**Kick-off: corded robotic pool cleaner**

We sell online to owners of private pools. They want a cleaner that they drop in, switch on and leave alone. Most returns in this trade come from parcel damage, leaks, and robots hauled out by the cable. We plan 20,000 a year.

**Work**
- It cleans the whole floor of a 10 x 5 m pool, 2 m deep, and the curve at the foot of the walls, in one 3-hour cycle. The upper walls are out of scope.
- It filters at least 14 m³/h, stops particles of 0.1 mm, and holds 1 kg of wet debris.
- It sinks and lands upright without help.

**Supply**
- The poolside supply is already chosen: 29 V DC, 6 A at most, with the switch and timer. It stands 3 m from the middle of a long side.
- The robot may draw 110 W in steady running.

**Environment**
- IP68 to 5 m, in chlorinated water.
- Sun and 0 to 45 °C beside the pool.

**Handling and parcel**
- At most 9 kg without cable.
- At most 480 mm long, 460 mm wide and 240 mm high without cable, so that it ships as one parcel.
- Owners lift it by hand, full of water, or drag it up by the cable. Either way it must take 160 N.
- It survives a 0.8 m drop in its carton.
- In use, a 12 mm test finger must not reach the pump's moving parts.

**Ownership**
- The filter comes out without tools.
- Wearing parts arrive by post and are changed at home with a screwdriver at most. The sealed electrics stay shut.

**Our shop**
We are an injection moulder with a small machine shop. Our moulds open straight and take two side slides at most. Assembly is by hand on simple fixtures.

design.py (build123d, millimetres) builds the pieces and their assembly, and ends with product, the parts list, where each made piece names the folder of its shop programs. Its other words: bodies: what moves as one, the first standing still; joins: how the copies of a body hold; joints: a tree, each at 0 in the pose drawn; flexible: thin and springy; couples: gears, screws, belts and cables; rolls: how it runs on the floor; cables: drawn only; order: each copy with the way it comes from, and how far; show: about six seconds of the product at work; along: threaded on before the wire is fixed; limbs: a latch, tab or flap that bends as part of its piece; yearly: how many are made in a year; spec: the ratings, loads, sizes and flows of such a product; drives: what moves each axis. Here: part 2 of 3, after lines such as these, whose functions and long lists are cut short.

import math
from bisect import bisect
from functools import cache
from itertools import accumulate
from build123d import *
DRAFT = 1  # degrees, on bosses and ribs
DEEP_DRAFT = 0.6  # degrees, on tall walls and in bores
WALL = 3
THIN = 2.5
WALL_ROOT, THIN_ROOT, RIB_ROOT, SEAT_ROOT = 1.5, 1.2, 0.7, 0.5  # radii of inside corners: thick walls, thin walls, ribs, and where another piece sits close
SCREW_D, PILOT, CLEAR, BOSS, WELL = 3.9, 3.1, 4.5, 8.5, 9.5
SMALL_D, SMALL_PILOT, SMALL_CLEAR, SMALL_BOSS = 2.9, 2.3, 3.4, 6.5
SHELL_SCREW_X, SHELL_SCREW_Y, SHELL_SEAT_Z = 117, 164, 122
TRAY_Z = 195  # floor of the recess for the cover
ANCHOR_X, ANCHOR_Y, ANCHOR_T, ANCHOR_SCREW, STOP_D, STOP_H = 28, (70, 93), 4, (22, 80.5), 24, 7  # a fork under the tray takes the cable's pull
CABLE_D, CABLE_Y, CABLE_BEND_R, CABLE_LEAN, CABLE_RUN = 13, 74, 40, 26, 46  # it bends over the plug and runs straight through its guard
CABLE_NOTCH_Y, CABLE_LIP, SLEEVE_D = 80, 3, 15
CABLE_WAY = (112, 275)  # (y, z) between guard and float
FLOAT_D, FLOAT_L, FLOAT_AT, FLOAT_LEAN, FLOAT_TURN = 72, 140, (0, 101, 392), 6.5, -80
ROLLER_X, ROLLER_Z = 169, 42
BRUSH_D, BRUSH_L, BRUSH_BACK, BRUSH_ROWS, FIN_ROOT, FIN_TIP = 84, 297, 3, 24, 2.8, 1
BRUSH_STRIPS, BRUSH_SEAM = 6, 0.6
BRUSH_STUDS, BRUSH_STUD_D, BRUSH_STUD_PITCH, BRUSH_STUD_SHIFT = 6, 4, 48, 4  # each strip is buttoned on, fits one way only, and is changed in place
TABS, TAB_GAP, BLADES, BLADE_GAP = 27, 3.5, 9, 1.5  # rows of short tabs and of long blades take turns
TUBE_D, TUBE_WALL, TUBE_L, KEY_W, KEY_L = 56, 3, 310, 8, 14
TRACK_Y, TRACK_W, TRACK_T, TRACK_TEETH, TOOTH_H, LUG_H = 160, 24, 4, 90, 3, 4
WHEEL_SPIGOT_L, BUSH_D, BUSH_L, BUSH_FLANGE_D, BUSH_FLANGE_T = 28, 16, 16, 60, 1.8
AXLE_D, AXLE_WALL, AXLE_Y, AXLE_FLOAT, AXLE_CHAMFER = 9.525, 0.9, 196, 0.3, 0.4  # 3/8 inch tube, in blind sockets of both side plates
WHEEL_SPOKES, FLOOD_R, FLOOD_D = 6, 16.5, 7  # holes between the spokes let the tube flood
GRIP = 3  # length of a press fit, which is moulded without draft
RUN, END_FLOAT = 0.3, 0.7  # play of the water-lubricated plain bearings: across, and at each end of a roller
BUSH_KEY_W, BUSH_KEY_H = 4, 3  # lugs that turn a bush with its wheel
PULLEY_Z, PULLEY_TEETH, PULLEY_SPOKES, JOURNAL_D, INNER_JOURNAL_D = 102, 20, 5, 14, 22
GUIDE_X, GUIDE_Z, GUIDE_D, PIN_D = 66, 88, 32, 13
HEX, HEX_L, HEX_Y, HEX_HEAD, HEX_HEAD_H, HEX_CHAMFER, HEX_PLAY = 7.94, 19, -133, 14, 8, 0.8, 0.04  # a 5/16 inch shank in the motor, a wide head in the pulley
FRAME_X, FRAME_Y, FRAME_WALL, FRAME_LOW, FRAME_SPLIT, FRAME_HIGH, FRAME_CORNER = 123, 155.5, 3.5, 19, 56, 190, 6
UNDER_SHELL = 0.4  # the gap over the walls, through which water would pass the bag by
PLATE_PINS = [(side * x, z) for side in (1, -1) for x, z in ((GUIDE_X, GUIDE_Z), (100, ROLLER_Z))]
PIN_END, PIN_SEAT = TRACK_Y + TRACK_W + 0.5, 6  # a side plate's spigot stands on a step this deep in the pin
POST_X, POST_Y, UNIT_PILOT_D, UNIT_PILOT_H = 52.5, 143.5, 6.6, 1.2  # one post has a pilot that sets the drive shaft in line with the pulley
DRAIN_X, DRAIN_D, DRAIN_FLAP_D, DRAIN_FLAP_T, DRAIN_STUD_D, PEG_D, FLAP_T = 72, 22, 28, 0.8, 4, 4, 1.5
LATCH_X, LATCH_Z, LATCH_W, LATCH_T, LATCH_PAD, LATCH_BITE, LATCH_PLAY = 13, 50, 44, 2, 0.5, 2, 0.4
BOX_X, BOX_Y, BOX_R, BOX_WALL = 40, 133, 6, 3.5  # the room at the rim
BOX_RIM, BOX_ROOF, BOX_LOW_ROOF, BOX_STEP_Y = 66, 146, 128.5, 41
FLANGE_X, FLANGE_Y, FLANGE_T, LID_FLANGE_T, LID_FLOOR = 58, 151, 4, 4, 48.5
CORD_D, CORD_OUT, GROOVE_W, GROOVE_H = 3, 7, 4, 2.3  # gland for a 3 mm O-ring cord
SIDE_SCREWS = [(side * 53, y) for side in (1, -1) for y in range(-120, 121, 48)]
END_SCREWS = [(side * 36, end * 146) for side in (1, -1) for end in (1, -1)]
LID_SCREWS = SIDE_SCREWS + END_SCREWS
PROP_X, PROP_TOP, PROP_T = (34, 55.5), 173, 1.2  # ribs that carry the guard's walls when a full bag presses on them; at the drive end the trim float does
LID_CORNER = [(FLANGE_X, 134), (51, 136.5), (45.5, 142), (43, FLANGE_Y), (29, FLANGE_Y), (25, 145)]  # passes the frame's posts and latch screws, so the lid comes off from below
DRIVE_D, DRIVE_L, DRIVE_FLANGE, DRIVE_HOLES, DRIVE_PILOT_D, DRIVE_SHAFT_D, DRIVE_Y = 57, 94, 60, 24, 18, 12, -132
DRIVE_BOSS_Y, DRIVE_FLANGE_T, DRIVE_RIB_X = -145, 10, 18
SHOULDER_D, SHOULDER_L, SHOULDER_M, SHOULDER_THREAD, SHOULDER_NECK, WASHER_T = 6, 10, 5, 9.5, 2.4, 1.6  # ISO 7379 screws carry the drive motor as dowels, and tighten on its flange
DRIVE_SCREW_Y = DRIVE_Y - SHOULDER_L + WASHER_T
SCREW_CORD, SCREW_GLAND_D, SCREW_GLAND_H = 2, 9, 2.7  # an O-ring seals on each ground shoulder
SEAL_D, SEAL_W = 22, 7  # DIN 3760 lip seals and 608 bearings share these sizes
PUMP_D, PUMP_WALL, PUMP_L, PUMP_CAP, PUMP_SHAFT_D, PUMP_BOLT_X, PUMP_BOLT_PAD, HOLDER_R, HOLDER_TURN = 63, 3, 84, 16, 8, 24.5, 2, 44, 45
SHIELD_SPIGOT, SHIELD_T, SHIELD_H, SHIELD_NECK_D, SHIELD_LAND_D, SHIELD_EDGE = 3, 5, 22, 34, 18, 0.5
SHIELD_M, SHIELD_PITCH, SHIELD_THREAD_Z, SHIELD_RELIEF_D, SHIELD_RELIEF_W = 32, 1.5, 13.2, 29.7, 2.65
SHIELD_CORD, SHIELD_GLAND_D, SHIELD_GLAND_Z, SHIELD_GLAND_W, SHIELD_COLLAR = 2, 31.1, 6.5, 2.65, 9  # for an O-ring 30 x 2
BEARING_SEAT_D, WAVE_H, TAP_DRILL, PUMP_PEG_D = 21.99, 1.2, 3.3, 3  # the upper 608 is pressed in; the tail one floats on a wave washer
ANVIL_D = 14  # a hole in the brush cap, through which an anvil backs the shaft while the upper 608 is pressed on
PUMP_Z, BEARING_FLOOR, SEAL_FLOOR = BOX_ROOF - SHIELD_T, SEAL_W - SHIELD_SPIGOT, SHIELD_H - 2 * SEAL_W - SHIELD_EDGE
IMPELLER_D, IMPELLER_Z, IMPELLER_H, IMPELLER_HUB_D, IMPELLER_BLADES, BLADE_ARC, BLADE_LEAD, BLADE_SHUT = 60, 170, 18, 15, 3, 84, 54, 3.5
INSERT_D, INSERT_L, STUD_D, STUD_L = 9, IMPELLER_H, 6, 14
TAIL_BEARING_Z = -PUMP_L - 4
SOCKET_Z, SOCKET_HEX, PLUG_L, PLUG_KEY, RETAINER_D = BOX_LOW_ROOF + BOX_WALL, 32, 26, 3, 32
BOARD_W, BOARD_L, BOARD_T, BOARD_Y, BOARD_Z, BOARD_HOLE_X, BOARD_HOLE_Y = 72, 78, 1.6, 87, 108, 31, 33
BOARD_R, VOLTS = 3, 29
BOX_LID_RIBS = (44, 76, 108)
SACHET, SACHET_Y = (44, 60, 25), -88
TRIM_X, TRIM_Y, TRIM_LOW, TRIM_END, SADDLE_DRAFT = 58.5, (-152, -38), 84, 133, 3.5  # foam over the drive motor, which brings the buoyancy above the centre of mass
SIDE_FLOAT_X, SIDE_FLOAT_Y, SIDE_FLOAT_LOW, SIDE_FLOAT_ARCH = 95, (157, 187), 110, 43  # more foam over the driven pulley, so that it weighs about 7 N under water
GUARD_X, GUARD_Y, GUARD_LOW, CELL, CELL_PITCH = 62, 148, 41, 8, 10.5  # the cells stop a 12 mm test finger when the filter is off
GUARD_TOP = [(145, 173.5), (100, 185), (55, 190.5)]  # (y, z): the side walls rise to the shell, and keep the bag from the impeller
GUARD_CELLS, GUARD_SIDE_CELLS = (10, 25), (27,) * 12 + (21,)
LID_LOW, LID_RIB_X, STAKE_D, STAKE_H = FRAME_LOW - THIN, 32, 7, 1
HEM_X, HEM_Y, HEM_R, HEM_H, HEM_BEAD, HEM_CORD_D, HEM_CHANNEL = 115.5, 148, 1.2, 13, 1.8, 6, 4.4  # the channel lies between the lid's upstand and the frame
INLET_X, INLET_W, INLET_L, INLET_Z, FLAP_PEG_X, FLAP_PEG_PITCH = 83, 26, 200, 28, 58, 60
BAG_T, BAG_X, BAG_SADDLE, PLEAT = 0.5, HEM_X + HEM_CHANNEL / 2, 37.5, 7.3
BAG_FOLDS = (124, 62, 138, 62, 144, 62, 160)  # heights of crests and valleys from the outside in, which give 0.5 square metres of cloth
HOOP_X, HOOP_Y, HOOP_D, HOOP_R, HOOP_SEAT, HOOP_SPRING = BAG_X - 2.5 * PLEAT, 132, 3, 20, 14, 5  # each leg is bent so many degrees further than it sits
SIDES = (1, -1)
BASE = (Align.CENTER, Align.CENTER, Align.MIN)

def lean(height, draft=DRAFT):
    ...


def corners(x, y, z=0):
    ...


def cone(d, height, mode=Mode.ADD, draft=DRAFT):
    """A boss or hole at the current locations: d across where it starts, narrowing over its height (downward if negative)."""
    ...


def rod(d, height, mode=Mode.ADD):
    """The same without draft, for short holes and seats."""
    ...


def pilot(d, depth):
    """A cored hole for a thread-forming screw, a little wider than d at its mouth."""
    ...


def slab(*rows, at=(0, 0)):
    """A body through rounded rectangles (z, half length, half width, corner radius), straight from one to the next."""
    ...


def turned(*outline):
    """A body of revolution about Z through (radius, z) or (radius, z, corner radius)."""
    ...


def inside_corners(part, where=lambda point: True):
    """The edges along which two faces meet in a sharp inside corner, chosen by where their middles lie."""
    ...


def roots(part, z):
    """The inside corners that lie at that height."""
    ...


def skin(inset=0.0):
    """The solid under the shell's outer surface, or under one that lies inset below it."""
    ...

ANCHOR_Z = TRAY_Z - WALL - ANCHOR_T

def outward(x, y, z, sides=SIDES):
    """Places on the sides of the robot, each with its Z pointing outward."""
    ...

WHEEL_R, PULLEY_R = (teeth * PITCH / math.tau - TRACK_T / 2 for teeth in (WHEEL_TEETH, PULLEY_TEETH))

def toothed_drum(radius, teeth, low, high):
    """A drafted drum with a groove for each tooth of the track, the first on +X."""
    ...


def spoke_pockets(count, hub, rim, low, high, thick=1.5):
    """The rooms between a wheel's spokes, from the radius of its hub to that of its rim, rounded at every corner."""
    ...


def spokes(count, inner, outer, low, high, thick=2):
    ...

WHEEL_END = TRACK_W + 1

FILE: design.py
def make_bush():
    """Bearing of a roller, changed by hand; its flange keeps the track on the wheel, and the side plate keeps it in."""
    bore, seat, less = (AXLE_D + RUN) / 2, (BUSH_D - 0.2) / 2, lean(BUSH_L / 2, DEEP_DRAFT)
    with BuildPart() as bush:
        add(turned((bore, -BUSH_L / 2), (bore + less, 0.8 - BUSH_L), (bore + 0.9, -BUSH_L), (seat - 0.6, -BUSH_L), (seat - lean(BUSH_L), 0.8 - BUSH_L), (seat, 0), (BUSH_FLANGE_D / 2, 0), (BUSH_FLANGE_D / 2, BUSH_FLANGE_T, 0.8), (bore + 0.6, BUSH_FLANGE_T), (bore + less, BUSH_FLANGE_T - 0.5)))
        with BuildSketch():
            with GridLocations(BUSH_D + 1.6, 0, 2, 1):
                Rectangle(3.2, BUSH_KEY_W)
        extrude(amount=0.2 - BUSH_KEY_H)
        chamfer(bush.edges().filter_by(Axis.X).filter_by_position(Axis.Z, -BUSH_KEY_H, -1), 0.8)
        with PolarLocations(FLOOD_R, WHEEL_SPOKES):
            rod(FLOOD_D, BUSH_FLANGE_T, Mode.SUBTRACT)
    return bush.part


def make_axle():
    """It takes the bending of the tracks' pull, so the side plates carry only a thrust."""
    r, bore, end = AXLE_D / 2, AXLE_D / 2 - AXLE_WALL, AXLE_Y - AXLE_FLOAT / 2
    with BuildPart() as axle:
        add(turned((bore, -end), (r - AXLE_CHAMFER, -end), (r, AXLE_CHAMFER - end), (r, end - AXLE_CHAMFER), (r - AXLE_CHAMFER, end), (bore, end)))
    return axle.part


ROW_ANGLE, STRIP_ANGLE = 360 / BRUSH_ROWS, 360 / BRUSH_STRIPS
STUDS = [(k - (BRUSH_STUDS - 1) / 2) * BRUSH_STUD_PITCH + BRUSH_STUD_SHIFT for k in range(BRUSH_STUDS)]
STRIPS = [Rot(0, 0, k * STRIP_ANGLE) for k in range(BRUSH_STRIPS)]


def make_roller_tube():
    with BuildPart() as tube:
        Cylinder(TUBE_D / 2, TUBE_L)
        Cylinder(TUBE_D / 2 - TUBE_WALL, TUBE_L, mode=Mode.SUBTRACT)
        with BuildSketch(Plane.YZ):
            with GridLocations(0, TUBE_L, 1, 2):
                SlotOverall(2 * KEY_L, KEY_W, rotation=90)
        extrude(amount=TUBE_D, both=True, mode=Mode.SUBTRACT)
        with Locations(*[strip * Pos(0, 0, z) * Rot(0, 90, 0) for strip in STRIPS for z in STUDS]):
            rod(BRUSH_STUD_D, TUBE_D, Mode.SUBTRACT)
    return tube.part


def make_brush():
    """One strip, on +X of the tube's axis: rows of fins on a curved back, and a row of barbed studs under it."""
    r, root, shank, neck = TUBE_D / 2, TUBE_D / 2 + BRUSH_BACK, BRUSH_STUD_D / 2 + 0.05, TUBE_WALL + 0.2
    rows, arc = BRUSH_ROWS // BRUSH_STRIPS, STRIP_ANGLE - math.degrees(BRUSH_SEAM / r)
    fins = []
    for count, gap, first in ((TABS, TAB_GAP, 0), (BLADES, BLADE_GAP, 1)):
        step = BRUSH_L / count
        with BuildPart() as fin:
            with BuildSketch():
                Polygon((root - 0.5, -FIN_ROOT / 2), (BRUSH_D / 2, -FIN_TIP / 2), (BRUSH_D / 2, FIN_TIP / 2), (root - 0.5, FIN_ROOT / 2), align=None)
            extrude(amount=(step - gap) / 2, both=True)
        fins += [Rot(0, 0, (j - (rows - 1) / 2) * ROW_ANGLE) * Pos(0, 0, (k + 0.5) * step - BRUSH_L / 2) * fin.part for j in range(first, rows, 2) for k in range(count)]
    with BuildPart() as brush:
        with BuildSketch(Plane.XZ.rotated((0, 0, -arc / 2))):
            with Locations((r, 0)):
                Rectangle(BRUSH_BACK, BRUSH_L, align=(Align.MIN, Align.CENTER))
        revolve(axis=Axis.Z, revolution_arc=arc)
        add(fins)
        with Locations(*[Pos(r, 0, z) * Rot(0, -90, 0) for z in STUDS]):
            add(turned((0, -1), (shank, -1), (shank, neck), (shank + 0.4, neck + 0.4), (shank - 0.8, neck + 3), (0, neck + 3)))
    return brush.part


def make_pulley():
    hub, journal, web, inner, outer = JOURNAL_D / 2, INNER_JOURNAL_D / 2, -2, FRAME_Y - FRAME_WALL - TRACK_Y, TRACK_W + 11
    hex_floor, floor, rim = inner + HEX_HEAD_H + 0.5, -0.2, PULLEY_R - TOOTH_H - 2.3
    roof, thrust = hex_floor + THIN, WHEEL_END + BUSH_FLANGE_T
    with BuildPart() as pulley:
        add(turned((0, inner), (journal - 0.6, inner), (journal - 0.05, inner + 0.8), (journal + 0.02, web, 1), (PULLEY_R + 3, web), (PULLEY_R + 3, web + 1), (PULLEY_R + 1, floor), (0, floor)))
        add(toothed_drum(PULLEY_R, PULLEY_TEETH, floor, WHEEL_END))
        fillet(roots(pulley.part, floor), SEAT_ROOT)
        add(turned((0, WHEEL_END), (rim - 5, WHEEL_END), (hub + 5, thrust), (hub + 0.05, thrust), (hub - 0.05, outer - 0.8), (hub - 0.6, outer), (0, outer)))  # the spokes rise to a thrust face
        add(spoke_pockets(PULLEY_SPOKES, hub + 0.05, rim, floor, thrust), mode=Mode.SUBTRACT)
        add(turned((0, web + 1), (journal + 1, web + 1), (journal + 1, floor), (journal - 1, floor, THIN_ROOT), (journal - 1.2, roof, 1.5), (0, roof)))
        add(turned((0, roof), (hub - THIN - lean(outer - roof, DEEP_DRAFT), roof, THIN_ROOT), (hub - THIN, outer), (0, outer)), mode=Mode.SUBTRACT)
        for z, play in ((inner, 0.6), (inner + 0.5, HEX_PLAY), (hex_floor, HEX_PLAY)):  # for the head of the hex pin: no draft, so that its flats bear over their whole length
            with BuildSketch(Plane.XY.offset(z)):
                RegularPolygon(HEX_HEAD / 2 + play, 6, major_radius=False)
        loft(ruled=True, mode=Mode.SUBTRACT)
    return pulley.part


def make_guide_wheel():
    r, bore, half = GUIDE_D / 2, (PIN_D + RUN) / 2, TRACK_W / 2
    less = lean(half, DEEP_DRAFT)
    side = [(bore + less, half - 0.4), (bore + less + 0.4, half), (bore + 2.1, half), (bore + 2.4, 1.2), (r - 2.5, 1.2), (r - 2.2, half), (r - less, half, 0.8)]
    with BuildPart() as wheel:
        add(turned((bore, 0), *side, (r, 0), *[(p[0], -p[1], *p[2:]) for p in side[::-1]]))
    return wheel.part


def hex_pin_outline(shank, head):
    """The pin's round outline (radius, z), with those radii over the corners of shank and head."""
    tip, top = HEX / math.sqrt(3) - HEX_CHAMFER, HEX_L + HEX_HEAD_H
    crown = HEX_HEAD / math.sqrt(3) - HEX_CHAMFER
    return [(0, 0), (tip, 0), (shank, shank - tip), (shank, HEX_L), (head, HEX_L), (head, top + crown - head), (crown, top), (0, top)]


def make_hex_pin():
    with BuildPart() as pin:
        for across, low, high in ((HEX, 0, HEX_L), (HEX_HEAD, HEX_L, HEX_HEAD_H)):
            with BuildSketch(Plane.XY.offset(low)):
                RegularPolygon(across / 2, 6, major_radius=False)
            extrude(amount=high)
        add(turned(*hex_pin_outline(HEX * 0.6, HEX_HEAD * 0.6)), mode=Mode.INTERSECT)
    return pin.part


# ---------------------------------------------------------------- frame, lid and bag


def frame_room(out=0.0):
    """The room in the frame, which opens both ways from the mould's parting."""
    x, y = FRAME_X - FRAME_WALL + out, FRAME_Y - FRAME_WALL + out
    return slab(*[(z, x + lean(z - FRAME_SPLIT, DEEP_DRAFT), y + lean(z - FRAME_SPLIT, DEEP_DRAFT), FRAME_CORNER - 2.5) for z in (FRAME_LOW - 1, FRAME_SPLIT, FRAME_HIGH + 1)])


def frame_inside(z):
    """Y at which a screw's head at that height bears on the inside of a side wall."""
    return FRAME_Y - FRAME_WALL + lean(max(abs(z - FRAME_SPLIT) - 2, 0), DEEP_DRAFT)


UNIT_PILOT = (POST_X, -POST_Y, BOX_RIM)


def unit_post():
    """A post on a rib that flares into the wall at +Y. Z = 0 is the mould's parting."""
    wall = FRAME_Y - FRAME_WALL - POST_Y + 0.03
    with BuildPart() as post:
        with BuildSketch() as plan:
            Circle((BOSS + 1) / 2)
            Rectangle(4, wall, align=(Align.CENTER, Align.MIN))
            with Locations((0, wall)):
                Rectangle(9, 2, align=(Align.CENTER, Align.MIN))
            fillet(plan.vertices().filter_by_position(Axis.X, -2.1, 2.1), WALL_ROOT)
        for end in (GUARD_LOW + THIN, BOX_RIM):
            extrude(plan.sketch, amount=end - FRAME_SPLIT, taper=DRAFT)
    return post.part


def make_frame():
    with BuildPart() as headroom:  # the walls reach from the lid up to the shell
        add(skin(WALL + UNDER_SHELL))
        add(slab(*[(z, FRAME_X + 1, FRAME_Y + 1, 1) for z in (FRAME_LOW, FRAME_SPLIT)]))
    with BuildPart() as frame:
        add(slab(*[(z, FRAME_X - lean(z - FRAME_SPLIT, DEEP_DRAFT), FRAME_Y - lean(max(z - SHELL_SEAT_Z, 0), DEEP_DRAFT), FRAME_CORNER) for z in (FRAME_LOW, FRAME_SPLIT, SHELL_SEAT_Z, FRAME_HIGH)]))
        add(frame_room(), mode=Mode.SUBTRACT)
        add(headroom.part, mode=Mode.INTERSECT)
        # posts for the motor unit above and its guard below
        with Locations(*[Pos(x, y, FRAME_SPLIT) * Rot(0, 0, 180 * (y < 0)) for x, y, _ in corners(POST_X, POST_Y)]):
            add(unit_post())
        for end in (GUARD_LOW + THIN, BOX_RIM):
            with Locations(*corners(POST_X, POST_Y, end)):
                pilot(PILOT, FRAME_SPLIT - end)
        with Locations(UNIT_PILOT):
            add(turned((CLEAR / 2 - 0.2, 0), (UNIT_PILOT_D / 2, 0), (UNIT_PILOT_D / 2, UNIT_PILOT_H - 0.3), (UNIT_PILOT_D / 2 - 0.3, UNIT_PILOT_H), (CLEAR / 2 - 0.2, UNIT_PILOT_H)))
        # bosses for the shell's screws
        for x, y, _ in corners(SHELL_SCREW_X, SHELL_SCREW_Y):
            with BuildPart(mode=Mode.PRIVATE) as lug:
                with BuildSketch(Plane.XY.offset(SHELL_SEAT_Z)) as plan:
                    with Locations((x, y)):
                        Circle(BOSS / 2)
                    outline = [(4.4, FRAME_Y - 2.5), (BOSS / 2, SHELL_SCREW_Y), (-BOSS / 2, SHELL_SCREW_Y), (-4.4, FRAME_Y), (-7, FRAME_Y), (-7, FRAME_Y - 2.5)]
                    outline = [(math.copysign(SHELL_SCREW_X + out, x), math.copysign(along, y)) for out, along in outline]
                    Polygon(*outline[::1 if x * y > 0 else -1], align=None)
                    fillet(plan.vertices().sort_by_distance((*outline[3], 0))[0], WALL_ROOT)
                extrude(amount=-15)
                split(bisect_by=Plane((x, y, SHELL_SEAT_Z - 14), z_dir=(0, -math.copysign(0.04, y), 1)), keep=Keep.TOP)
                with Locations((x, y - math.copysign(6, y), SHELL_SEAT_Z)):
                    cone(4.4, -11.5, Mode.SUBTRACT)
            add(lug.part)
        with Locations(*corners(SHELL_SCREW_X, SHELL_SCREW_Y, SHELL_SEAT_Z)):
            pilot(PILOT, -11.8)
        # pins for the guide wheels and side plates
        for x, z in PLATE_PINS:
            with Locations(*outward(x, FRAME_Y, z)):
                length, collar_h = PIN_END - FRAME_Y, TRACK_Y - FRAME_Y - RUN
                add(turned((0, 0), (PIN_D / 2 + 1.6, 0), (PIN_D / 2 + 1.5, collar_h), (PIN_D / 2 + 0.05, collar_h, RIB_ROOT), (PIN_D / 2 - 0.2, length - 0.5), (PIN_D / 2 - 0.6, length), (0, length)))
                mouth, step = BOSS / 2 + 0.15, length - PIN_SEAT
                add(turned((0, length), (mouth + 0.5, length), (mouth + lean(PIN_SEAT), length - 0.5), (mouth, step), (CLEAR / 2 + 0.55, step), (CLEAR / 2 + 0.1, -FRAME_WALL), (0, -FRAME_WALL)), mode=Mode.SUBTRACT)
        with Locations(*outward(0, FRAME_Y, PULLEY_Z)):  # inner bearing of the pulley
            rod(INNER_JOURNAL_D + 7, 2.2)
            bore = (INNER_JOURNAL_D + RUN + 0.1) / 2
            add(turned((0, 2.2), (bore + 0.6, 2.2), (bore, 1.6), (bore - lean(FRAME_WALL + 1.6, DEEP_DRAFT), -FRAME_WALL), (0, -FRAME_WALL)), mode=Mode.SUBTRACT)
        fillet(inside_corners(frame.part, lambda point: abs(abs(point.Y) - FRAME_Y) < 0.01 and abs(point.X) < SHELL_SCREW_X - 6), WALL_ROOT)
        for side in SIDES:
            with Locations(*outward(side * DRAIN_X, FRAME_Y, ROLLER_Z)):
                add(drain_windows(), mode=Mode.SUBTRACT)
                cone(DRAIN_STUD_D, -FRAME_WALL, Mode.SUBTRACT)  # for the flap's stud
        with Locations(*outward(0, FRAME_Y, LATCH_Z)):
            Box(LATCH_W, 11, LATCH_PAD, align=BASE)
            with Locations((LATCH_X, 0, LATCH_PAD), (-LATCH_X, 0, LATCH_PAD)):
                cone(SMALL_CLEAR + 0.1, -FRAME_WALL - LATCH_PAD, Mode.SUBTRACT)
    return frame.part


def drain_windows():
    with BuildPart() as windows:
        cone(DRAIN_D, -FRAME_WALL, draft=2)
        with Locations((0, 0, -FRAME_WALL)):
            cone(7.5, FRAME_WALL, Mode.SUBTRACT, 2)
        add(spokes(5, 2, DRAIN_D / 2 + 1, -FRAME_WALL, 0, 2.6), mode=Mode.SUBTRACT)
    return windows.part


def stake(staked, flap):
    """A peg through a rubber flap of that thickness, as moulded or with its end melted down to a head."""
    r, head, grip = PEG_D / 2, STAKE_D / 2, round(0.85 * flap, 1)
    if staked:
        return turned((0, 0), (r, 0), (r, grip), (head, grip), (head, grip + STAKE_H), (0, grip + STAKE_H))
    high = grip + STAKE_H * (head / r) ** 2
    return turned((0, 0), (r, 0), (r, high), (0, high))


def make_drain_flap():
    """Moulded in one with a barbed stud that buttons into the frame, so that it is changed by hand."""
    shank, neck, rim = DRAIN_STUD_D / 2 + 0.05, -FRAME_WALL, DRAIN_FLAP_D / 2
    return turned((0, neck - 2), (shank - 0.8, neck - 2), (shank + 0.4, neck - 0.4), (shank, neck), (shank, 0), (rim, 0), (rim, DRAIN_FLAP_T), (0, DRAIN_FLAP_T))


def make_latch():
    """A leaf that hangs from two screws, with a barb under the lid. Z points away from the frame, Y down."""
    ledge = LATCH_Z - LID_LOW + LATCH_PLAY
    with BuildPart() as latch:
        with BuildSketch(Plane.YZ):
            Polygon((-6, 0), (ledge, 0), (ledge, -LATCH_BITE), (ledge + 0.8, -LATCH_BITE), (ledge + 4.5, 0), (ledge + 5.5, 0), (ledge + 5.5, LATCH_T), (-6, LATCH_T), align=None)
        extrude(amount=LATCH_W / 2, both=True)
        fillet(latch.edges().filter_by(Axis.Z).group_by(Axis.Y)[0] + latch.edges().filter_by(Axis.Z).group_by(Axis.Y)[-1], 2)
        with GridLocations(2 * LATCH_X, 0, 2, 1):
            cone(SMALL_BOSS + 0.5, 10)
            pilot(SMALL_PILOT, 10)
    return latch.part


def guard_wall(inside=0.0):
    """The plane of a side wall's face, which leans out by the draft."""
    return Plane((GUARD_X - inside, 0, GUARD_LOW), x_dir=(0, 1, 0), z_dir=(1, 0, -lean(1, DEEP_DRAFT)))


def make_motor_guard():
    top = GUARD_LOW + THIN
    edge = [(GUARD_Y - 1, -1)] + [(y, z - GUARD_LOW) for y, z in GUARD_TOP]
    with BuildPart() as wall:
        with BuildSketch(guard_wall(THIN)):
            Polygon(*edge, *[(-y, z) for y, z in edge[::-1]], align=None)
            for row, count in enumerate(GUARD_SIDE_CELLS):
                with Locations((0, CELL + row * CELL_PITCH)):
                    with GridLocations(CELL_PITCH, 0, count, 1):
                        Rectangle(CELL, CELL, mode=Mode.SUBTRACT)
        extrude(amount=THIN, dir=guard_wall().z_dir)
        split(bisect_by=Plane.XY.offset(GUARD_LOW), keep=Keep.TOP)
    with BuildPart() as guard:
        add(slab((GUARD_LOW, GUARD_X - 1, GUARD_Y, 1), (top, GUARD_X - 1, GUARD_Y, 1)))
        with BuildSketch(Plane.XY.offset(GUARD_LOW)):
            with GridLocations(CELL_PITCH, CELL_PITCH, *GUARD_CELLS):
                Rectangle(CELL, CELL)
        extrude(amount=THIN, mode=Mode.SUBTRACT)
        with Locations(*corners(POST_X, POST_Y, GUARD_LOW)):
            rod(CLEAR, THIN, Mode.SUBTRACT)
        with PolarLocations(0, 2):
            add(wall.part)
    return guard.part


FLAP_PEGS = [(k - 1.5) * FLAP_PEG_PITCH for k in range(4)]
FLAP_ROOT, FLAP_LIFT = 7, 35  # the flow bends a flap this far from its pegs, by so many degrees
FLAP_FROM, FLAP_TO = FLAP_PEG_X - 6, INLET_X + INLET_W / 2 + 5


def inlet_funnel(side, inset=0.0):
    """The raised seat of an inlet flap; with an inset, the funnel under it."""
    half, at = (FLAP_TO - FLAP_FROM) / 2 + 1 - inset * 0.75, (side * (FLAP_FROM + FLAP_TO) / 2, 0)
    low, long = FRAME_LOW - inset, INLET_L / 2 + 6 - inset * 0.75
    with BuildPart() as funnel:
        add(slab((low, half + 4, long + 4, 10), (INLET_Z - inset, half, long, 6), at=at))
        fillet(funnel.faces().sort_by(Axis.Z)[-1].edges(), THIN_ROOT if inset else THIN)
    return funnel.part


def make_bottom_lid(staked=True):
    with BuildPart() as lid:
        add(slab(*[(z, FRAME_X - 0.4, FRAME_Y + LATCH_PAD, FRAME_CORNER) for z in (LID_LOW, FRAME_LOW)]))
        with BuildPart():  # the upstand that the bag's hem grips, with a bead on each long side
            crest, rim = FRAME_LOW + HEM_CORD_D + HEM_BEAD, FRAME_LOW + HEM_H
            add(slab((FRAME_LOW, HEM_X, HEM_Y, HEM_R), (rim, HEM_X - 0.15, HEM_Y - 0.15, HEM_R)))
            with BuildSketch(Plane.XZ):
                bead = [(HEM_X - 0.2, crest - HEM_BEAD), (HEM_X + HEM_BEAD, crest), (HEM_X + HEM_BEAD, crest + 0.6), (HEM_X - 0.2, rim - 0.5)]
                Polygon(*bead, *[(-x, z) for x, z in bead[::-1]], align=None)
            extrude(amount=HEM_Y - 8, both=True)
            add(slab((FRAME_LOW, HEM_X - 2.2, HEM_Y - 2.2, WALL_ROOT), (rim, HEM_X - 2, HEM_Y - 2, WALL_ROOT)), mode=Mode.SUBTRACT)
        for side in SIDES:
            add(inlet_funnel(side))
            add(inlet_funnel(side, THIN), mode=Mode.SUBTRACT)
        with Locations(*corners(HOOP_X, HOOP_Y, FRAME_LOW)):
            cone(8, HOOP_SEAT)
        fillet(roots(lid.part, FRAME_LOW), THIN_ROOT)
        fillet([edge for mouth in lid.faces().sort_by(Axis.Z)[0].inner_wires() for edge in mouth.edges()], THIN + THIN_ROOT)
        for x in (-LID_RIB_X, 0, LID_RIB_X):
            add(slab((FRAME_LOW, 0.9, HEM_Y - 1.5, 0.3), (FRAME_LOW + 7, 0.75, HEM_Y - 1.5, 0.3), at=(x, 0)))
        fillet(roots(lid.part, FRAME_LOW), RIB_ROOT)
        with Locations(*corners(LATCH_W / 2 + LATCH_PLAY + 4, FRAME_Y + LATCH_PAD, LID_LOW)):  # the latches centre the lid by its edges and these ears
            add(slab((0, 4, 2.5, 1.5), (THIN, 4, 2.5, 1.5)))
        for side in SIDES:
            with BuildSketch(Plane.XY.offset(INLET_Z)):
                with Locations((side * INLET_X, 0)):
                    with GridLocations(0, INLET_L / 3 + 1, 1, 3):
                        RectangleRounded(INLET_W, INLET_L / 3 - 3, 4)
            extrude(amount=-THIN, mode=Mode.SUBTRACT)
            with Locations(*[(side * FLAP_PEG_X, y, INLET_Z) for y in FLAP_PEGS]):
                add(stake(staked, FLAP_T))
        with Locations(*corners(HOOP_X, HOOP_Y, FRAME_LOW)):
            grip = HOOP_D / 2 - 0.02
            add(turned((0, 0), (grip, 0), (grip, GRIP), (grip + 0.05, GRIP + 0.3), (grip + 0.16, HOOP_SEAT - 0.5), (grip + 0.6, HOOP_SEAT), (0, HOOP_SEAT)), mode=Mode.SUBTRACT)
    return lid.part


def make_inlet_flap():
    with BuildPart() as flap:
        with BuildSketch():
            with Locations(((FLAP_FROM + FLAP_TO) / 2 - FLAP_PEG_X, 0)):
                RectangleRounded(FLAP_TO - FLAP_FROM, INLET_L + 10, 5)
            with Locations(*[(0, y) for y in FLAP_PEGS]):
                Circle(PEG_D / 2 - 0.2, mode=Mode.SUBTRACT)
        extrude(amount=FLAP_T)
    return flap.part


HOOP_H = BAG_FOLDS[2] - BAG_T / 2 - HOOP_D / 2 - FRAME_LOW


def make_bag_support():
    with BuildPart() as hoop:
        with BuildLine() as path:
            FilletPolyline((0, -HOOP_Y, 0), (0, -HOOP_Y, HOOP_H), (0, HOOP_Y, HOOP_H), (0, HOOP_Y, 0), radius=HOOP_R)
        with BuildSketch():
            with Locations((0, -HOOP_Y)):
                Circle(HOOP_D / 2)
        sweep(path=path.line)
    return hoop.part


BAG_LOW = FRAME_LOW + HEM_CORD_D - 0.8  # where the cloth meets the cord of its hem
BAG_LEGS = [BAG_X - k * PLEAT for k in range(len(BAG_FOLDS) + 1)]


def bag_face(out):
    """Half the section of one face of the cloth, from the hem over the pleats to the middle of the saddle."""
    r, here, edges = PLEAT / 2, (BAG_X + out, BAG_LOW), []
    for k, (x, z) in enumerate(zip(BAG_LEGS, BAG_FOLDS)):
        up = (-1) ** k
        start, middle, end = (x + up * out, z - up * r), (x - r, z + out), (x - PLEAT - up * out, z - up * r)
        edges += [Edge.make_line(here, start), Edge.make_three_point_arc(start, middle, end)]
        here = end
    start, end = (BAG_LEGS[-1] - out, BAG_SADDLE + r), (BAG_LEGS[-1] - r, BAG_SADDLE + out)
    return edges + [Edge.make_line(here, start), Edge.make_tangent_arc(start, (0, -1), end), Edge.make_line(end, (0, end[1]))]


def make_filter_bag():
    """The bag's long panel of 70 micron cloth, pleated on both sides of a saddle under the motor guard."""
    # The allowances of the seams and the tunnel of the hem are left out
    with BuildPart() as bag:
        with BuildSketch(Plane.XZ):
            with BuildLine():
                add(bag_face(BAG_T / 2) + bag_face(-BAG_T / 2))
                Line((BAG_X - BAG_T / 2, BAG_LOW), (BAG_X + BAG_T / 2, BAG_LOW))
                mirror(about=Plane.YZ)
            make_face()
        extrude(amount=HEM_Y, both=True)
    return bag.part


def bag_end_outline():
    """(x, z, corner radius) round the crests of the pleats."""
    out, r = BAG_T / 2, PLEAT / 2
    half = [(BAG_X + out, BAG_LOW, 0.5), (BAG_X + out, BAG_FOLDS[0] + out, r), (BAG_LEGS[2] + out, BAG_FOLDS[2] + out, r), (BAG_LEGS[4] + out, BAG_FOLDS[4] + out, r),
            (BAG_LEGS[6] + out, BAG_FOLDS[6] + out, r), (BAG_LEGS[7] - out, BAG_FOLDS[6] + out, r), (BAG_LEGS[7] - out, BAG_SADDLE + out, r - out)]
    return half + [(-x, z, r) for x, z, r in half[::-1]]


def make_bag_end():
    """A flat panel, sewn to each end of the long one; it closes the pleats and keeps them apart."""
    with BuildPart() as panel:
        with BuildSketch() as outline:
            Polygon(*[(x, z) for x, z, _ in bag_end_outline()], align=None)
            for x, z, r in bag_end_outline():
                fillet(outline.vertices().sort_by_distance((x, z, 0))[0], r)
        extrude(amount=BAG_T)
    return panel.part


# ---------------------------------------------------------------- motor unit


def box_body(out=0.0):
    """The room in the motor box; with out, the outside of a wall that thick."""
    less = lean(BOX_ROOF - BOX_RIM, DEEP_DRAFT)
    with BuildPart() as body:
        add(slab((BOX_RIM, BOX_X + out, BOX_Y + out, BOX_R + out), (BOX_ROOF + out, BOX_X + out - less, BOX_Y + out - less, BOX_R + out)))
        with BuildSketch(Plane.YZ) as step:  # the roof is lower over the board
            Polygon((BOX_STEP_Y + out + 2, BOX_LOW_ROOF + out), (160, BOX_LOW_ROOF + out), (160, 160), (BOX_STEP_Y + out - 2, 160), align=None)
            fillet(step.vertices().sort_by_distance((BOX_STEP_Y, BOX_LOW_ROOF, 0))[0], 6 - out)
        extrude(amount=FLANGE_X, both=True, mode=Mode.SUBTRACT)
        roofs = body.faces().filter_by(Plane.XY).sort_by(Axis.Z)
        fillet(roofs[-1].edges() + roofs[-2].edges().sort_by(Axis.Y)[1:], WALL_ROOT + out)
    return body.part


def drive_side(x=0.0, y=DRIVE_Y, z=0.0):
    return outward(x, -y, PULLEY_Z + z, [-1])[0]


DRIVE_SCREWS = [(x, z) for x, z, _ in corners(DRIVE_HOLES, DRIVE_HOLES)]
BOARD_POSTS = [(x, BOARD_Y + y) for x, y, _ in corners(BOARD_HOLE_X, BOARD_HOLE_Y)]


def cord_ring(out, low, high):
    x, y, r = BOX_X + CORD_OUT + out, BOX_Y + CORD_OUT + out, BOX_R + CORD_OUT + out
    return slab((low, x, y, r), (high, x, y, r))


def guard_prop(low, x, y):
    """A tall rib through the boss of the lid's screw at (x, y). It rises past the roof, behind the guard's wall."""
    half, more = (PROP_X[1] - PROP_X[0]) / 2, lean(PROP_TOP - low, DEEP_DRAFT)
    return slab((low, half, PROP_T / 2 + more, 0.3), (PROP_TOP, half - more, PROP_T / 2, 0.3), at=(math.copysign(PROP_X[0] + half, x), y))


def make_motor_box():
    top, seat, collar_top = BOX_RIM + FLANGE_T, SEAL_D / 2, BOX_ROOF + SHIELD_COLLAR
    with BuildPart() as box:
        add(slab((BOX_RIM, FLANGE_X, FLANGE_Y, 5), (top, FLANGE_X - 0.1, FLANGE_Y - 0.1, 5)))
        add(box_body(BOX_WALL))
        fillet(roots(box.part, top), WALL_ROOT)
        with Locations((0, 0, BOX_ROOF)):
            cone(SHIELD_NECK_D + 7.4, SHIELD_COLLAR)
        with Locations(drive_side(y=-BOX_Y)):
            cone(SEAL_D + 7.4, -DRIVE_BOSS_Y - BOX_Y)
        fillet(inside_corners(box.part), WALL_ROOT)
        with Locations(*[(x, y, top) for x, y in LID_SCREWS]):
            cone(BOSS, 11, draft=DEEP_DRAFT)
        for x, y in SIDE_SCREWS:
            if y > 0:
                add(guard_prop(top, x, y))
            else:
                add(slab((top, 5, 1.2, 0.3), (top + 10, 4.8, 1, 0.3), at=(x - math.copysign(7, x), y)))
        for x, y in END_SCREWS:
            add(slab((top, 1.2, 5, 0.3), (top + 10, 1, 4.8, 0.3), at=(x, y - math.copysign(7, y))))
        fillet(inside_corners(box.part, lambda point: point.Z < top + 9), SEAT_ROOT)
        with Locations(*[drive_side(x, -BOX_Y, z) for x, z in DRIVE_SCREWS]):
            cone(12.5, -DRIVE_SCREW_Y - BOX_Y)
        fillet(inside_corners(box.part, lambda point: point.Z > PULLEY_Z), THIN_ROOT)
        add(box_body(), mode=Mode.SUBTRACT)
        fillet(box.faces().sort_by(Axis.Z)[0].inner_wires()[0].edges(), THIN_ROOT)  # leads the lid's lip in
        with BuildPart(mode=Mode.SUBTRACT):
            add(cord_ring(GROOVE_W / 2, BOX_RIM, BOX_RIM + GROOVE_H))
            add(cord_ring(-GROOVE_W / 2, BOX_RIM, BOX_RIM + GROOVE_H), mode=Mode.SUBTRACT)
        fillet(roots(box.part, BOX_RIM + GROOVE_H), SEAT_ROOT)
        with Locations(*[(x, y, BOX_RIM) for x, y in LID_SCREWS]):
            pilot(PILOT, 13)
        with Locations(*corners(POST_X, POST_Y, BOX_RIM)):
            cone(CLEAR + 0.2, FLANGE_T, Mode.SUBTRACT)
        with Locations(UNIT_PILOT):
            rod(UNIT_PILOT_D + 0.2, UNIT_PILOT_H + 0.2, Mode.SUBTRACT)
        # drive: upright ribs that set the motor's flange square, pilot bore, seal seat, holes and glands for the shoulder screws
        for side in SIDES:
            add(slab((BOX_RIM + 5, 0.6, 1, 0.2), (BOX_ROOF + 1, 1.4, 1, 0.2), at=(side * DRIVE_RIB_X, DRIVE_Y - 1)))
        deep, bore = DRIVE_Y - DRIVE_BOSS_Y, DRIVE_PILOT_D / 2 + 0.1
        floor, less = deep - SEAL_W - 0.3, lean(SEAL_W / 2, DEEP_DRAFT)
        with Locations(drive_side()):
            add(turned((0, 0), (bore, 0), (bore + lean(floor, DEEP_DRAFT), floor), (seat - less, floor, SEAT_ROOT), (seat + less, deep - 0.8), (seat + 0.4, deep), (0, deep)), mode=Mode.SUBTRACT)
        with Locations(*[drive_side(x, DRIVE_SCREW_Y, z) for x, z in DRIVE_SCREWS]):
            cone(SHOULDER_D + 0.45, DRIVE_SCREW_Y - DRIVE_Y, Mode.SUBTRACT, DEEP_DRAFT)
            gland = SCREW_GLAND_D / 2
            add(turned((0, 0), (gland + 0.4, 0), (gland, -0.8), (gland, -SCREW_GLAND_H, 0.3), (0, -SCREW_GLAND_H)), mode=Mode.SUBTRACT)
        # pump: bore for the neck of the end shield, and a peg that clocks it
        neck = SHIELD_NECK_D / 2 + 0.05
        add(turned((0, BOX_ROOF), (neck + 0.6, BOX_ROOF), (neck + lean(SHIELD_COLLAR - 1, DEEP_DRAFT), BOX_ROOF + 1), (neck, collar_top), (0, collar_top)), mode=Mode.SUBTRACT)
        with Locations((0, PUMP_BOLT_X, BOX_ROOF)):
            add(turned((0, 0), (PUMP_PEG_D / 2, 0), (PUMP_PEG_D / 2, -2.5), (PUMP_PEG_D / 2 - 0.5, -3), (0, -3)))
        # board posts, and the hole for the cable socket with a fence that holds its hexagon
        with Locations(*[(x, y, BOARD_Z) for x, y in BOARD_POSTS]):
            cone(SMALL_BOSS, BOX_LOW_ROOF - BOARD_Z, draft=-DRAFT)
            fillet(roots(box.part, BOX_LOW_ROOF), THIN_ROOT)
            pilot(SMALL_PILOT, BOX_LOW_ROOF - BOARD_Z)
        with Locations((0, CABLE_Y, BOX_LOW_ROOF)):
            cone(20.4, BOX_WALL, Mode.SUBTRACT)
        with BuildSketch(Plane((0, CABLE_Y, SOCKET_Z))) as fence:
            RegularPolygon(SOCKET_HEX / 2 + 2.6, 6, major_radius=False)
            fillet(fence.vertices(), THIN)
            RegularPolygon(SOCKET_HEX / 2 + 0.15, 6, major_radius=False, mode=Mode.SUBTRACT)
        extrude(amount=4, taper=DRAFT)
        fillet([edge for edge in roots(box.part, SOCKET_Z) if (edge.center() - (0, CABLE_Y, SOCKET_Z)).length > SOCKET_HEX / 2 + 1], THIN_ROOT)
    return box.part

def make_box_lid():
    low, half = BOX_RIM - LID_FLANGE_T, LID_CORNER + [(-a, b) for a, b in LID_CORNER[::-1]]
    x, y, r = BOX_X - 0.3, BOX_Y - 0.3, BOX_R
    with BuildPart() as lid:
        with BuildSketch(Plane.XY.offset(BOX_RIM)) as plate:
            Polygon(*half, *[(-a, -b) for a, b in half], align=None)
            fillet(plate.vertices(), 3)
        extrude(amount=-LID_FLANGE_T, taper=2)
        add(slab((LID_FLOOR - BOX_WALL, x + 0.6, y + 0.6, r), (low, x + 1, y + 1, r)))
        fillet(lid.faces().sort_by(Axis.Z)[0].edges(), 4.5)
        fillet(roots(lid.part, low), WALL_ROOT)
        add(slab((BOX_RIM, x, y, r), (BOX_RIM + 2.5, x - 0.3, y - 0.3, r)))  # lip that centres it in the box
        fillet(roots(lid.part, BOX_RIM), THIN_ROOT)
        with BuildPart(mode=Mode.SUBTRACT) as room:
            add(slab((LID_FLOOR, x - 2.9, y - 2.9, r - 2.5), (BOX_RIM + 2.5, x - 2.4, y - 2.4, r - 2.5)))
            fillet(room.faces().sort_by(Axis.Z)[0].edges(), 1.5)
        with BuildPart():  # fence round the desiccant
            add(slab((LID_FLOOR, SACHET[0] / 2 + 2.4, SACHET[1] / 2 + 2.4, 4), (LID_FLOOR + 10, SACHET[0] / 2 + 2.2, SACHET[1] / 2 + 2.2, 4), at=(0, SACHET_Y)))
            add(slab((LID_FLOOR, SACHET[0] / 2, SACHET[1] / 2, 2), (LID_FLOOR + 10, SACHET[0] / 2 + 0.2, SACHET[1] / 2 + 0.2, 2), at=(0, SACHET_Y)), mode=Mode.SUBTRACT)
        for rib in BOX_LID_RIBS:
            add(slab((LID_FLOOR, x - 1.5, 1.1, 0.3), (LID_FLOOR + 7, x - 1.5, 0.9, 0.3), at=(0, rib)))
        fillet(roots(lid.part, LID_FLOOR), RIB_ROOT)
        with Locations(*[(a, b, low) for a, b in LID_SCREWS]):
            cone(CLEAR + 0.3, LID_FLANGE_T, Mode.SUBTRACT)
    return lid.part


def trim_saddle(out=0.0):
    """The room for the box and its drive end in the trim float. Its cheeks open downward, as a lead-in and for the mould's shut-off."""
    top, half, end = BOX_ROOF + BOX_WALL + out, BOX_X + BOX_WALL + out - 1, BOX_Y + BOX_WALL + out - 1
    with BuildPart() as room:
        add(slab(*[(z, half + lean(top - z, SADDLE_DRAFT), end + 30 + lean(top - z, SADDLE_DRAFT), BOX_R + 1) for z in (TRIM_LOW - 1, top)]))
        fillet(room.edges().group_by(Axis.Z)[-1], WALL_ROOT + BOX_WALL + out)
        with BuildSketch(Plane.YZ):  # the foam comes down in front of the box's end wall
            low = TRIM_END + out
            Polygon((-end - 40, low), (-end - lean(top - low, SADDLE_DRAFT), low), (-end, top + 1), (-end - 40, top + 1), align=None)
        extrude(amount=TRIM_X, both=True, mode=Mode.SUBTRACT)
    return room.part


def make_trim_float():
    """It straddles the box's roof against the frame's wall, and the shell keeps it down."""
    half, middle, top = (TRIM_Y[1] - TRIM_Y[0]) / 2, sum(TRIM_Y) / 2, TRAY_Z - WALL
    less = lean(top - TRIM_LOW)
    with BuildPart() as foam:
        add(slab((TRIM_LOW, TRIM_X, half, 5), (top, TRIM_X - less, half - less, 5), at=(0, middle)))
        add(skin(WALL + UNDER_SHELL), mode=Mode.INTERSECT)
        add(trim_saddle(), mode=Mode.SUBTRACT)
    return foam.part


def make_side_float():
    """It fills the room between the frame's wall and the shell, and arches over the track."""
    with BuildPart() as foam:
        with BuildSketch(Plane.XZ.offset(SIDE_FLOAT_Y[0])) as face:
            with Locations((0, SIDE_FLOAT_LOW)):
                Rectangle(2 * SIDE_FLOAT_X, TRAY_Z - SIDE_FLOAT_LOW, align=(Align.CENTER, Align.MIN))
            with Locations((0, PULLEY_Z)):
                Circle(SIDE_FLOAT_ARCH, mode=Mode.SUBTRACT)
            fillet(face.vertices().group_by(Axis.Y)[0], 5)
        extrude(amount=SIDE_FLOAT_Y[1] - SIDE_FLOAT_Y[0], taper=DRAFT)
        add(skin(WALL), mode=Mode.INTERSECT)
    return foam.part


def blade_level(angle):
    """Height of a blade's middle, at an angle from its own centre line. The blades are left-handed, so their drag tightens the thread."""
    return IMPELLER_H / 2 - BLADE_LEAD * angle / 360


def blade_plane(angle):
    """A section through a blade, with its origin at the blade's level; toward the ends it leans, for the mould's shut-off."""
    return Plane(Pos(0, 0, blade_level(angle)) * Rot(0, 0, angle) * Rot(90 + BLADE_SHUT * 2 * angle / BLADE_ARC, 0, 0))


def make_impeller():
    hub, tip = IMPELLER_HUB_D / 2, IMPELLER_D / 2
    with BuildPart() as blade:  # under a blade the hub is drafted the other way
        for k in range(7):
            angle = BLADE_ARC * (k / 6 - 0.5)
            z, slim = blade_level(angle), 1 - 0.45 * (k / 3 - 1) ** 2
            with BuildSketch(plane := blade_plane(angle)):
                foot = -z / plane.y_dir.Z
                Polygon((hub - 1, foot), (hub + 0.05, foot), (hub + 0.05 + lean(z, 1.5), -2.2 * slim), (tip, -1.1 * slim), (tip, 1.1 * slim), (hub - 1, 2.2 * slim), align=None)
        loft()
    with BuildPart() as impeller:
        add(turned((0, 0), (hub, 0), (hub - lean(IMPELLER_H), IMPELLER_H, 1), (0, IMPELLER_H)))
        with PolarLocations(0, IMPELLER_BLADES):
            add(blade.part)
        rod(INSERT_D, INSERT_L, Mode.SUBTRACT)
    return impeller.part


def shield_outside():
    """The end shield's outline (radius, z) from the spigot to the top, without its two grooves."""
    spigot, rim, neck, crest, edge = PUMP_D / 2 - PUMP_WALL - 0.025, PUMP_D / 2, SHIELD_NECK_D / 2, SHIELD_M / 2, SHIELD_EDGE
    land = SHIELD_THREAD_Z - SHIELD_RELIEF_W
    return [(spigot - edge, -SHIELD_SPIGOT), (spigot, edge - SHIELD_SPIGOT), (spigot, 0), (rim, 0), (rim, SHIELD_T - edge), (rim - edge, SHIELD_T),
            (neck, SHIELD_T), (neck, land - edge), (neck - edge, land), (crest, land), (crest, SHIELD_H - 1), (crest - 1, SHIELD_H)]


def shield_inside():
    """Its bore from the top down: the seat of two seals, a land, and the seat of the bearing."""
    seal, land, bearing, edge = SEAL_D / 2, SHIELD_LAND_D / 2, BEARING_SEAT_D / 2, SHIELD_EDGE
    return [(seal + edge, SHIELD_H), (seal, SHIELD_H - 2 * edge), (seal, SEAL_FLOOR), (land, SEAL_FLOOR), (land, BEARING_FLOOR), (bearing, BEARING_FLOOR), (bearing, edge - SHIELD_SPIGOT), (bearing + edge, -SHIELD_SPIGOT)]


SHIELD_GROOVES = [(SHIELD_GLAND_D, SHIELD_GLAND_Z, SHIELD_GLAND_W), (SHIELD_RELIEF_D, SHIELD_THREAD_Z - SHIELD_RELIEF_W, SHIELD_RELIEF_W)]


def make_end_shield():
    with BuildPart() as shield:
        add(turned(*shield_outside(), *shield_inside()))
        for d, z, width in SHIELD_GROOVES:
            add(turned((d / 2, z), (PUMP_D / 2, z), (PUMP_D / 2, z + width), (d / 2, z + width)), mode=Mode.SUBTRACT)
        with Locations((0, 0, -SHIELD_SPIGOT)):
            with GridLocations(2 * PUMP_BOLT_X, 0, 2, 1):  # M4, for the tie bolts
                rod(4, SHIELD_SPIGOT + SHIELD_T, Mode.SUBTRACT)
            with Locations((0, PUMP_BOLT_X)):  # for the roof's peg
                rod(TAP_DRILL, SHIELD_SPIGOT + SHIELD_T, Mode.SUBTRACT)
    return shield.part


def make_impeller_insert():
    """Knurled outside, tapped M6 through; the shaft's shoulder and the lock screw clamp it, not the plastic."""
    r = INSERT_D / 2
    with BuildPart() as insert:
        add(turned((STUD_D / 2, 0), (r, 0), (r, INSERT_L), (STUD_D / 2, INSERT_L)))
    return insert.part


def make_board():
    with BuildPart() as board:
        with BuildSketch():
            RectangleRounded(BOARD_W, BOARD_L, BOARD_R)
            with GridLocations(2 * BOARD_HOLE_X, 2 * BOARD_HOLE_Y, 2, 2):
                Circle(1.6, mode=Mode.SUBTRACT)
        extrude(amount=BOARD_T)
    return board.part


# ---------------------------------------------------------------- bought parts


def make_drive_motor():
    """Gear motor with a square flange; the flange's face is Z = 0."""
    r = DRIVE_D / 2
    with BuildPart() as motor:
        add(turned((0, 0), (r, 0), (r, -30), (r - 0.6, -30), (r - 0.6, -74), (r, -74), (r, -DRIVE_L, 3), (0, -DRIVE_L)))
        with BuildSketch():
            RectangleRounded(DRIVE_FLANGE, DRIVE_FLANGE, 5)
        extrude(amount=-DRIVE_FLANGE_T)
        add(turned((0, 0), (DRIVE_PILOT_D / 2, 0), (DRIVE_PILOT_D / 2, 3.5), (DRIVE_PILOT_D / 2 - 0.5, 4), (0, 4)))
        with Locations(*DRIVE_SCREWS):
            rod(SHOULDER_M, -DRIVE_FLANGE_T, Mode.SUBTRACT)
        with Locations((0, 0, 4)):
            rod(DRIVE_SHAFT_D + 0.1, -28, Mode.SUBTRACT)
    return motor.part


def make_drive_shaft():
    """The gear motor's stainless output, with a socket for the 5/16 inch hex pin."""
    r, end = DRIVE_SHAFT_D / 2, DRIVE_Y - DRIVE_BOSS_Y + 2
    with BuildPart() as shaft:
        add(turned((0, -24), (r, -24), (r, end - 1.5), (r - 0.7, end), (0, end)))
        with BuildSketch(Plane.XY.offset(end)):
            RegularPolygon(HEX / 2 + 0.08, 6, major_radius=False)
        extrude(amount=DRIVE_Y - HEX_Y - end, mode=Mode.SUBTRACT)
    return shaft.part


def make_pump_stator():
    """Steel can with two ferrite magnets, open at both ends; its upper end is Z = 0."""
    length = PUMP_L - PUMP_CAP
    with BuildPart() as stator:
        with BuildSketch(Plane.XY.offset(-8)):
            Circle(PUMP_D / 2 - 1)
            Circle(20.5, mode=Mode.SUBTRACT)
            Rectangle(PUMP_D, 16, mode=Mode.SUBTRACT)
        extrude(amount=16 - length)
        add(turned((PUMP_D / 2 - PUMP_WALL, 0), (PUMP_D / 2, 0), (PUMP_D / 2, -length), (PUMP_D / 2 - PUMP_WALL, -length)))
    return stator.part


def make_pump_cap():
    """The motor's lower end, with the seat of its bearing, open to the shaft's tail, and two opposed brush holders."""
    r, top, low, floor = PUMP_D / 2, PUMP_CAP - PUMP_L, -PUMP_L, TAIL_BEARING_Z - WAVE_H
    with BuildPart() as cap:
        add(turned((ANVIL_D / 2, floor - 2), (14, floor - 2, 2), (14, low), (r, low, 1.5), (r, top), (r - 3, top), (r - 3, low + 3), (SEAL_D / 2, low + 3), (SEAL_D / 2, floor), (ANVIL_D / 2, floor)))
        with Locations((0, 0, low + 9)):
            with PolarLocations((HOLDER_R + 9.2) / 2, 2, HOLDER_TURN):
                Box(HOLDER_R - 9.2, 11, 10)
        with Locations((PUMP_BOLT_X, 0, low - PUMP_BOLT_PAD), (-PUMP_BOLT_X, 0, low - PUMP_BOLT_PAD)):
            rod(9, PUMP_BOLT_PAD)
            rod(CLEAR, PUMP_BOLT_PAD + 3, Mode.SUBTRACT)
    return cap.part


def make_pump_armature():
    """Commutator, windings, stack and the stainless shaft, hard-chromed and polished under the seals, with its M6 stud."""
    r, low, shoulder, seat = PUMP_SHAFT_D / 2, -PUMP_L, IMPELLER_Z - PUMP_Z, -SHIELD_SPIGOT
    stud = shoulder + STUD_L
    with BuildPart() as armature:
        add(turned((0, low - 3.5), (r, low - 3.5), (r, low + 3), (6, low + 3), (6, low + 4), (9, low + 4), (9, low + 16), (17, low + 17, 4), (17, -58), (20, -58), (20, -12), (17, -12), (17, seat - 2, 4), (6, seat - 2), (6, seat), (r, seat), (r, shoulder - 1), (r - 0.4, shoulder), (STUD_D / 2, shoulder), (STUD_D / 2, stud), (0, stud)))
        with Locations((0, 0, -35)):
            with PolarLocations(19.5, 12):
                Box(2, 2.2, 46, mode=Mode.SUBTRACT)
        with Locations((0, 0, stud)):
            rod(3, -9, Mode.SUBTRACT)
    return armature.part


def make_bearing_inner():
    return turned((4, 0), (6.25, 0), (6.25, SEAL_W), (4, SEAL_W))  # 608


def make_bearing_outer():
    return turned((6.3, 0.3), (9.5, 0.3), (9.5, 0), (SEAL_D / 2, 0, 0.3), (SEAL_D / 2, SEAL_W, 0.3), (9.5, SEAL_W), (9.5, SEAL_W - 0.3), (6.3, SEAL_W - 0.3))  # 608


def lip_seal(shaft):
    """A lip seal with the sizes of DIN 3760; its dry side is Z = 0, its stainless spring faces the water."""
    r, out = shaft / 2 - 0.3, SEAL_D / 2 + 0.1  # lip and rim as they are before fitting
    return turned((out - 0.4, 0), (out, 0.7), (out, SEAL_W - 0.7), (out - 0.4, SEAL_W), (out - 1.4, SEAL_W), (out - 1.4, 2), (r + 2, 2), (r + 2, 4), (r + 2.8, 4.6), (r + 2.1, 6.6), (r + 1.6, 6.6), (r, 5.3), (r, 4.7), (r + 1.4, 2), (r + 1.5, 0))


def make_pump_seal():
    return lip_seal(PUMP_SHAFT_D)


def make_drive_seal():
    return lip_seal(DRIVE_SHAFT_D)


def cord_loop(d, x, y, r):
    """An endless round cord, laid along a rounded rectangle."""
    with BuildPart() as loop:
        with BuildLine() as path:
            FilletPolyline((x, y), (-x, y), (-x, -y), (x, -y), radius=r, close=True)
        with BuildSketch(Plane.XZ):
            with Locations((x, 0)):
                Circle(d / 2)
        sweep(path=path.line)
    return loop.part


def make_box_gasket():
    return cord_loop(CORD_D, BOX_X + CORD_OUT, BOX_Y + CORD_OUT, BOX_R + CORD_OUT)


def make_hem_cord():
    """The elastic of the bag's hem. It is stretched over the beads of the lid's upstand, and seals against the frame."""
    out = HEM_CHANNEL / 2
    return cord_loop(HEM_CORD_D, HEM_X + out, HEM_Y + out, HEM_R + out)


def o_ring(bore, cord):
    with BuildPart() as ring:
        Torus((bore + cord) / 2, cord / 2)
    return ring.part


def make_screw_seal():
    return o_ring(SHOULDER_D, SCREW_CORD)


def make_shield_seal():
    return o_ring(30, SHIELD_CORD)


def make_socket_seal():
    return o_ring(22, 2)


def make_socket():
    """Keyed two-pole panel socket: M20 x 1.5 through the roof, M24 x 1.5 for the retainer. Z = 0 is the roof."""
    with BuildPart() as socket:
        with BuildSketch():
            RegularPolygon(SOCKET_HEX / 2, 6, major_radius=False)
            Circle(13.3, mode=Mode.SUBTRACT)
        extrude(amount=4)
        add(turned((0, -12), (10, -12), (10, 0), (10.7, 0), (10.7, 1.5), (15, 1.5), (15, 18, 0.6), (12, 18), (12, 9), (10, 9), (10, 3), (0, 3)))
        with Locations((0, -9, 3)):
            Box(PLUG_KEY, 2.4, 6, align=BASE)
        with GridLocations(8, 0, 2, 1):
            with Locations((0, 0, -12)):
                rod(2.4, -5)
            with Locations((0, 0, 3)):
                rod(2.4, 5)
    return socket.part


def lock_nut(d, across, height):
    with BuildPart() as nut:
        with BuildSketch():
            RegularPolygon(across / 2, 6, major_radius=False)
            Circle(d / 2, mode=Mode.SUBTRACT)
        extrude(amount=height)
    return nut.part


def make_socket_nut():
    return lock_nut(20, 26, -6)


def make_shield_nut():
    return lock_nut(SHIELD_M, 36, 4)


def make_wave_washer():
    """For a 608: 21.6 x 17.8 x 0.3 with three waves, at its working height, where it presses with 30 N."""
    def rim(d):
        wave = (WAVE_H - 0.3) / 2
        return Edge.make_spline([(d / 2 * math.cos(a), d / 2 * math.sin(a), wave + wave * math.cos(3 * a)) for a in (math.radians(10 * k) for k in range(36))], periodic=True)

    with BuildPart() as washer:
        extrude(Face.make_surface_from_curves(rim(17.8), rim(21.6)), amount=0.3, dir=(0, 0, 1))
    return washer.part


FLOAT = Pos(FLOAT_AT) * Rot(FLOAT_LEAN, 0, 0) * Rot(0, 0, FLOAT_TURN) * Plane((0, 0, 0), x_dir=(0, 0, 1), z_dir=(0, -1, 0)).location
FLOAT_UP = FLOAT.x_axis.direction
CABLE_IN, CABLE_OUT = (Vector(FLOAT_AT) + FLOAT_UP * side * (FLOAT_L / 2 + 3) for side in (-1, 1))


CABLE_BEND = Pos(0, CABLE_Y + CABLE_BEND_R, SOCKET_Z + PLUG_L)
GUARD_PLANE = Plane(CABLE_BEND * Rot(-CABLE_LEAN, 0, 0) * Pos(0, -CABLE_BEND_R, 0))  # where the straight run begins


def make_cable():
    """The cable's moulded plug, with its keyway, and its first length, as far as the float."""
    plug, run_end = Vector(0, CABLE_Y, SOCKET_Z + PLUG_L), GUARD_PLANE.offset(CABLE_RUN).origin
    with BuildPart() as cable:
        with BuildLine() as way:
            TangentArc(plug, GUARD_PLANE.origin, tangent=(0, 0, 1))
            Line(GUARD_PLANE.origin, run_end)
            Spline(run_end, (0, *CABLE_WAY), CABLE_IN, tangents=(GUARD_PLANE.z_dir, FLOAT_UP))
            Line(CABLE_IN, CABLE_OUT)
        with BuildSketch(Plane(plug)):
            Circle(CABLE_D / 2)
        sweep(path=way.line)
        with Locations((0, CABLE_Y, SOCKET_Z)):
            add(turned((0, 3), (9.6, 3), (10, 4), (10, 10), (7.5, 10), (7.5, PLUG_L), (0, PLUG_L)))
            with Locations((4, 0, 3), (-4, 0, 3)):
                rod(2.4, 5.5, Mode.SUBTRACT)
            with Locations((0, -9, 3)):
                Box(PLUG_KEY + 0.3, 2.8, 6.3, align=BASE, mode=Mode.SUBTRACT)
    return cable.part


def make_retainer():
    r = RETAINER_D / 2
    with BuildPart() as retainer:
        add(turned((7.7, 10), (11.4, 10), (12, 10.6), (12, 19), (r, 19), (r, PLUG_L, 1), (7.7, PLUG_L)))
        with Locations((0, 0, PLUG_L)):
            with PolarLocations(r + 1, 12):  # flutes for the fingers
                rod(5, 19 - PLUG_L, Mode.SUBTRACT)
    return retainer.part


def make_cable_guard():
    """Moulded onto the cable: a stop under the anchor, and a ribbed sleeve that carries it out through the cover."""
    r, bore, slope = SLEEVE_D / 2, CABLE_D / 2, math.radians(CABLE_LEAN)
    start = (ANCHOR_Z - STOP_H / 2 - GUARD_PLANE.origin.Z) / math.cos(slope)
    with BuildPart() as guard:
        with Locations(GUARD_PLANE.offset(start).origin - (0, 0, STOP_H / 2)):
            rod(STOP_D, STOP_H)
        with Locations(GUARD_PLANE):
            ribs = [point for k in range(3) for point in ((r - 0.25 * k, CABLE_RUN - 15 + 4 * k), (bore + 0.3, CABLE_RUN - 14.2 + 4 * k))]
            add(turned((0, start), (r, start), *ribs, (bore + 0.3, CABLE_RUN - 4), (0, CABLE_RUN - 4)))
            rod(CABLE_D, CABLE_RUN, Mode.SUBTRACT)
    return guard.part


def make_desiccant():
    with BuildPart() as sachet:
        Box(*SACHET, align=BASE)
        fillet(sachet.edges(), 6)
    return sachet.part


def pan_screw(d, length, head, height, point):
    """A pan head with a cross recess; Z = 0 bears on the work."""
    with BuildPart() as screw:
        add(turned((0, -length), (d * (0.1 if point else 0.39), -length), (d / 2, d * (0.8 if point else 0.12) - length), (d / 2, 0), (head / 2, 0), (head / 2, height, height * 0.55), (0, height)))
        with BuildSketch(Plane.XY.offset(height)):
            Rectangle(head * 0.55, d * 0.2)
            Rectangle(d * 0.2, head * 0.55)
        extrude(amount=-height * 0.6, mode=Mode.SUBTRACT)
    return screw.part


def make_screw():
    return pan_screw(SCREW_D, 13, 7.4, 3.2, True)


def make_lid_screw():
    return pan_screw(SCREW_D, 16, 7.4, 3.2, True)


def make_plate_screw():
    return pan_screw(SCREW_D, 38, 7.4, 3.2, True)


def make_small_screw():
    return pan_screw(SMALL_D, 13, 5.5, 2.4, True)
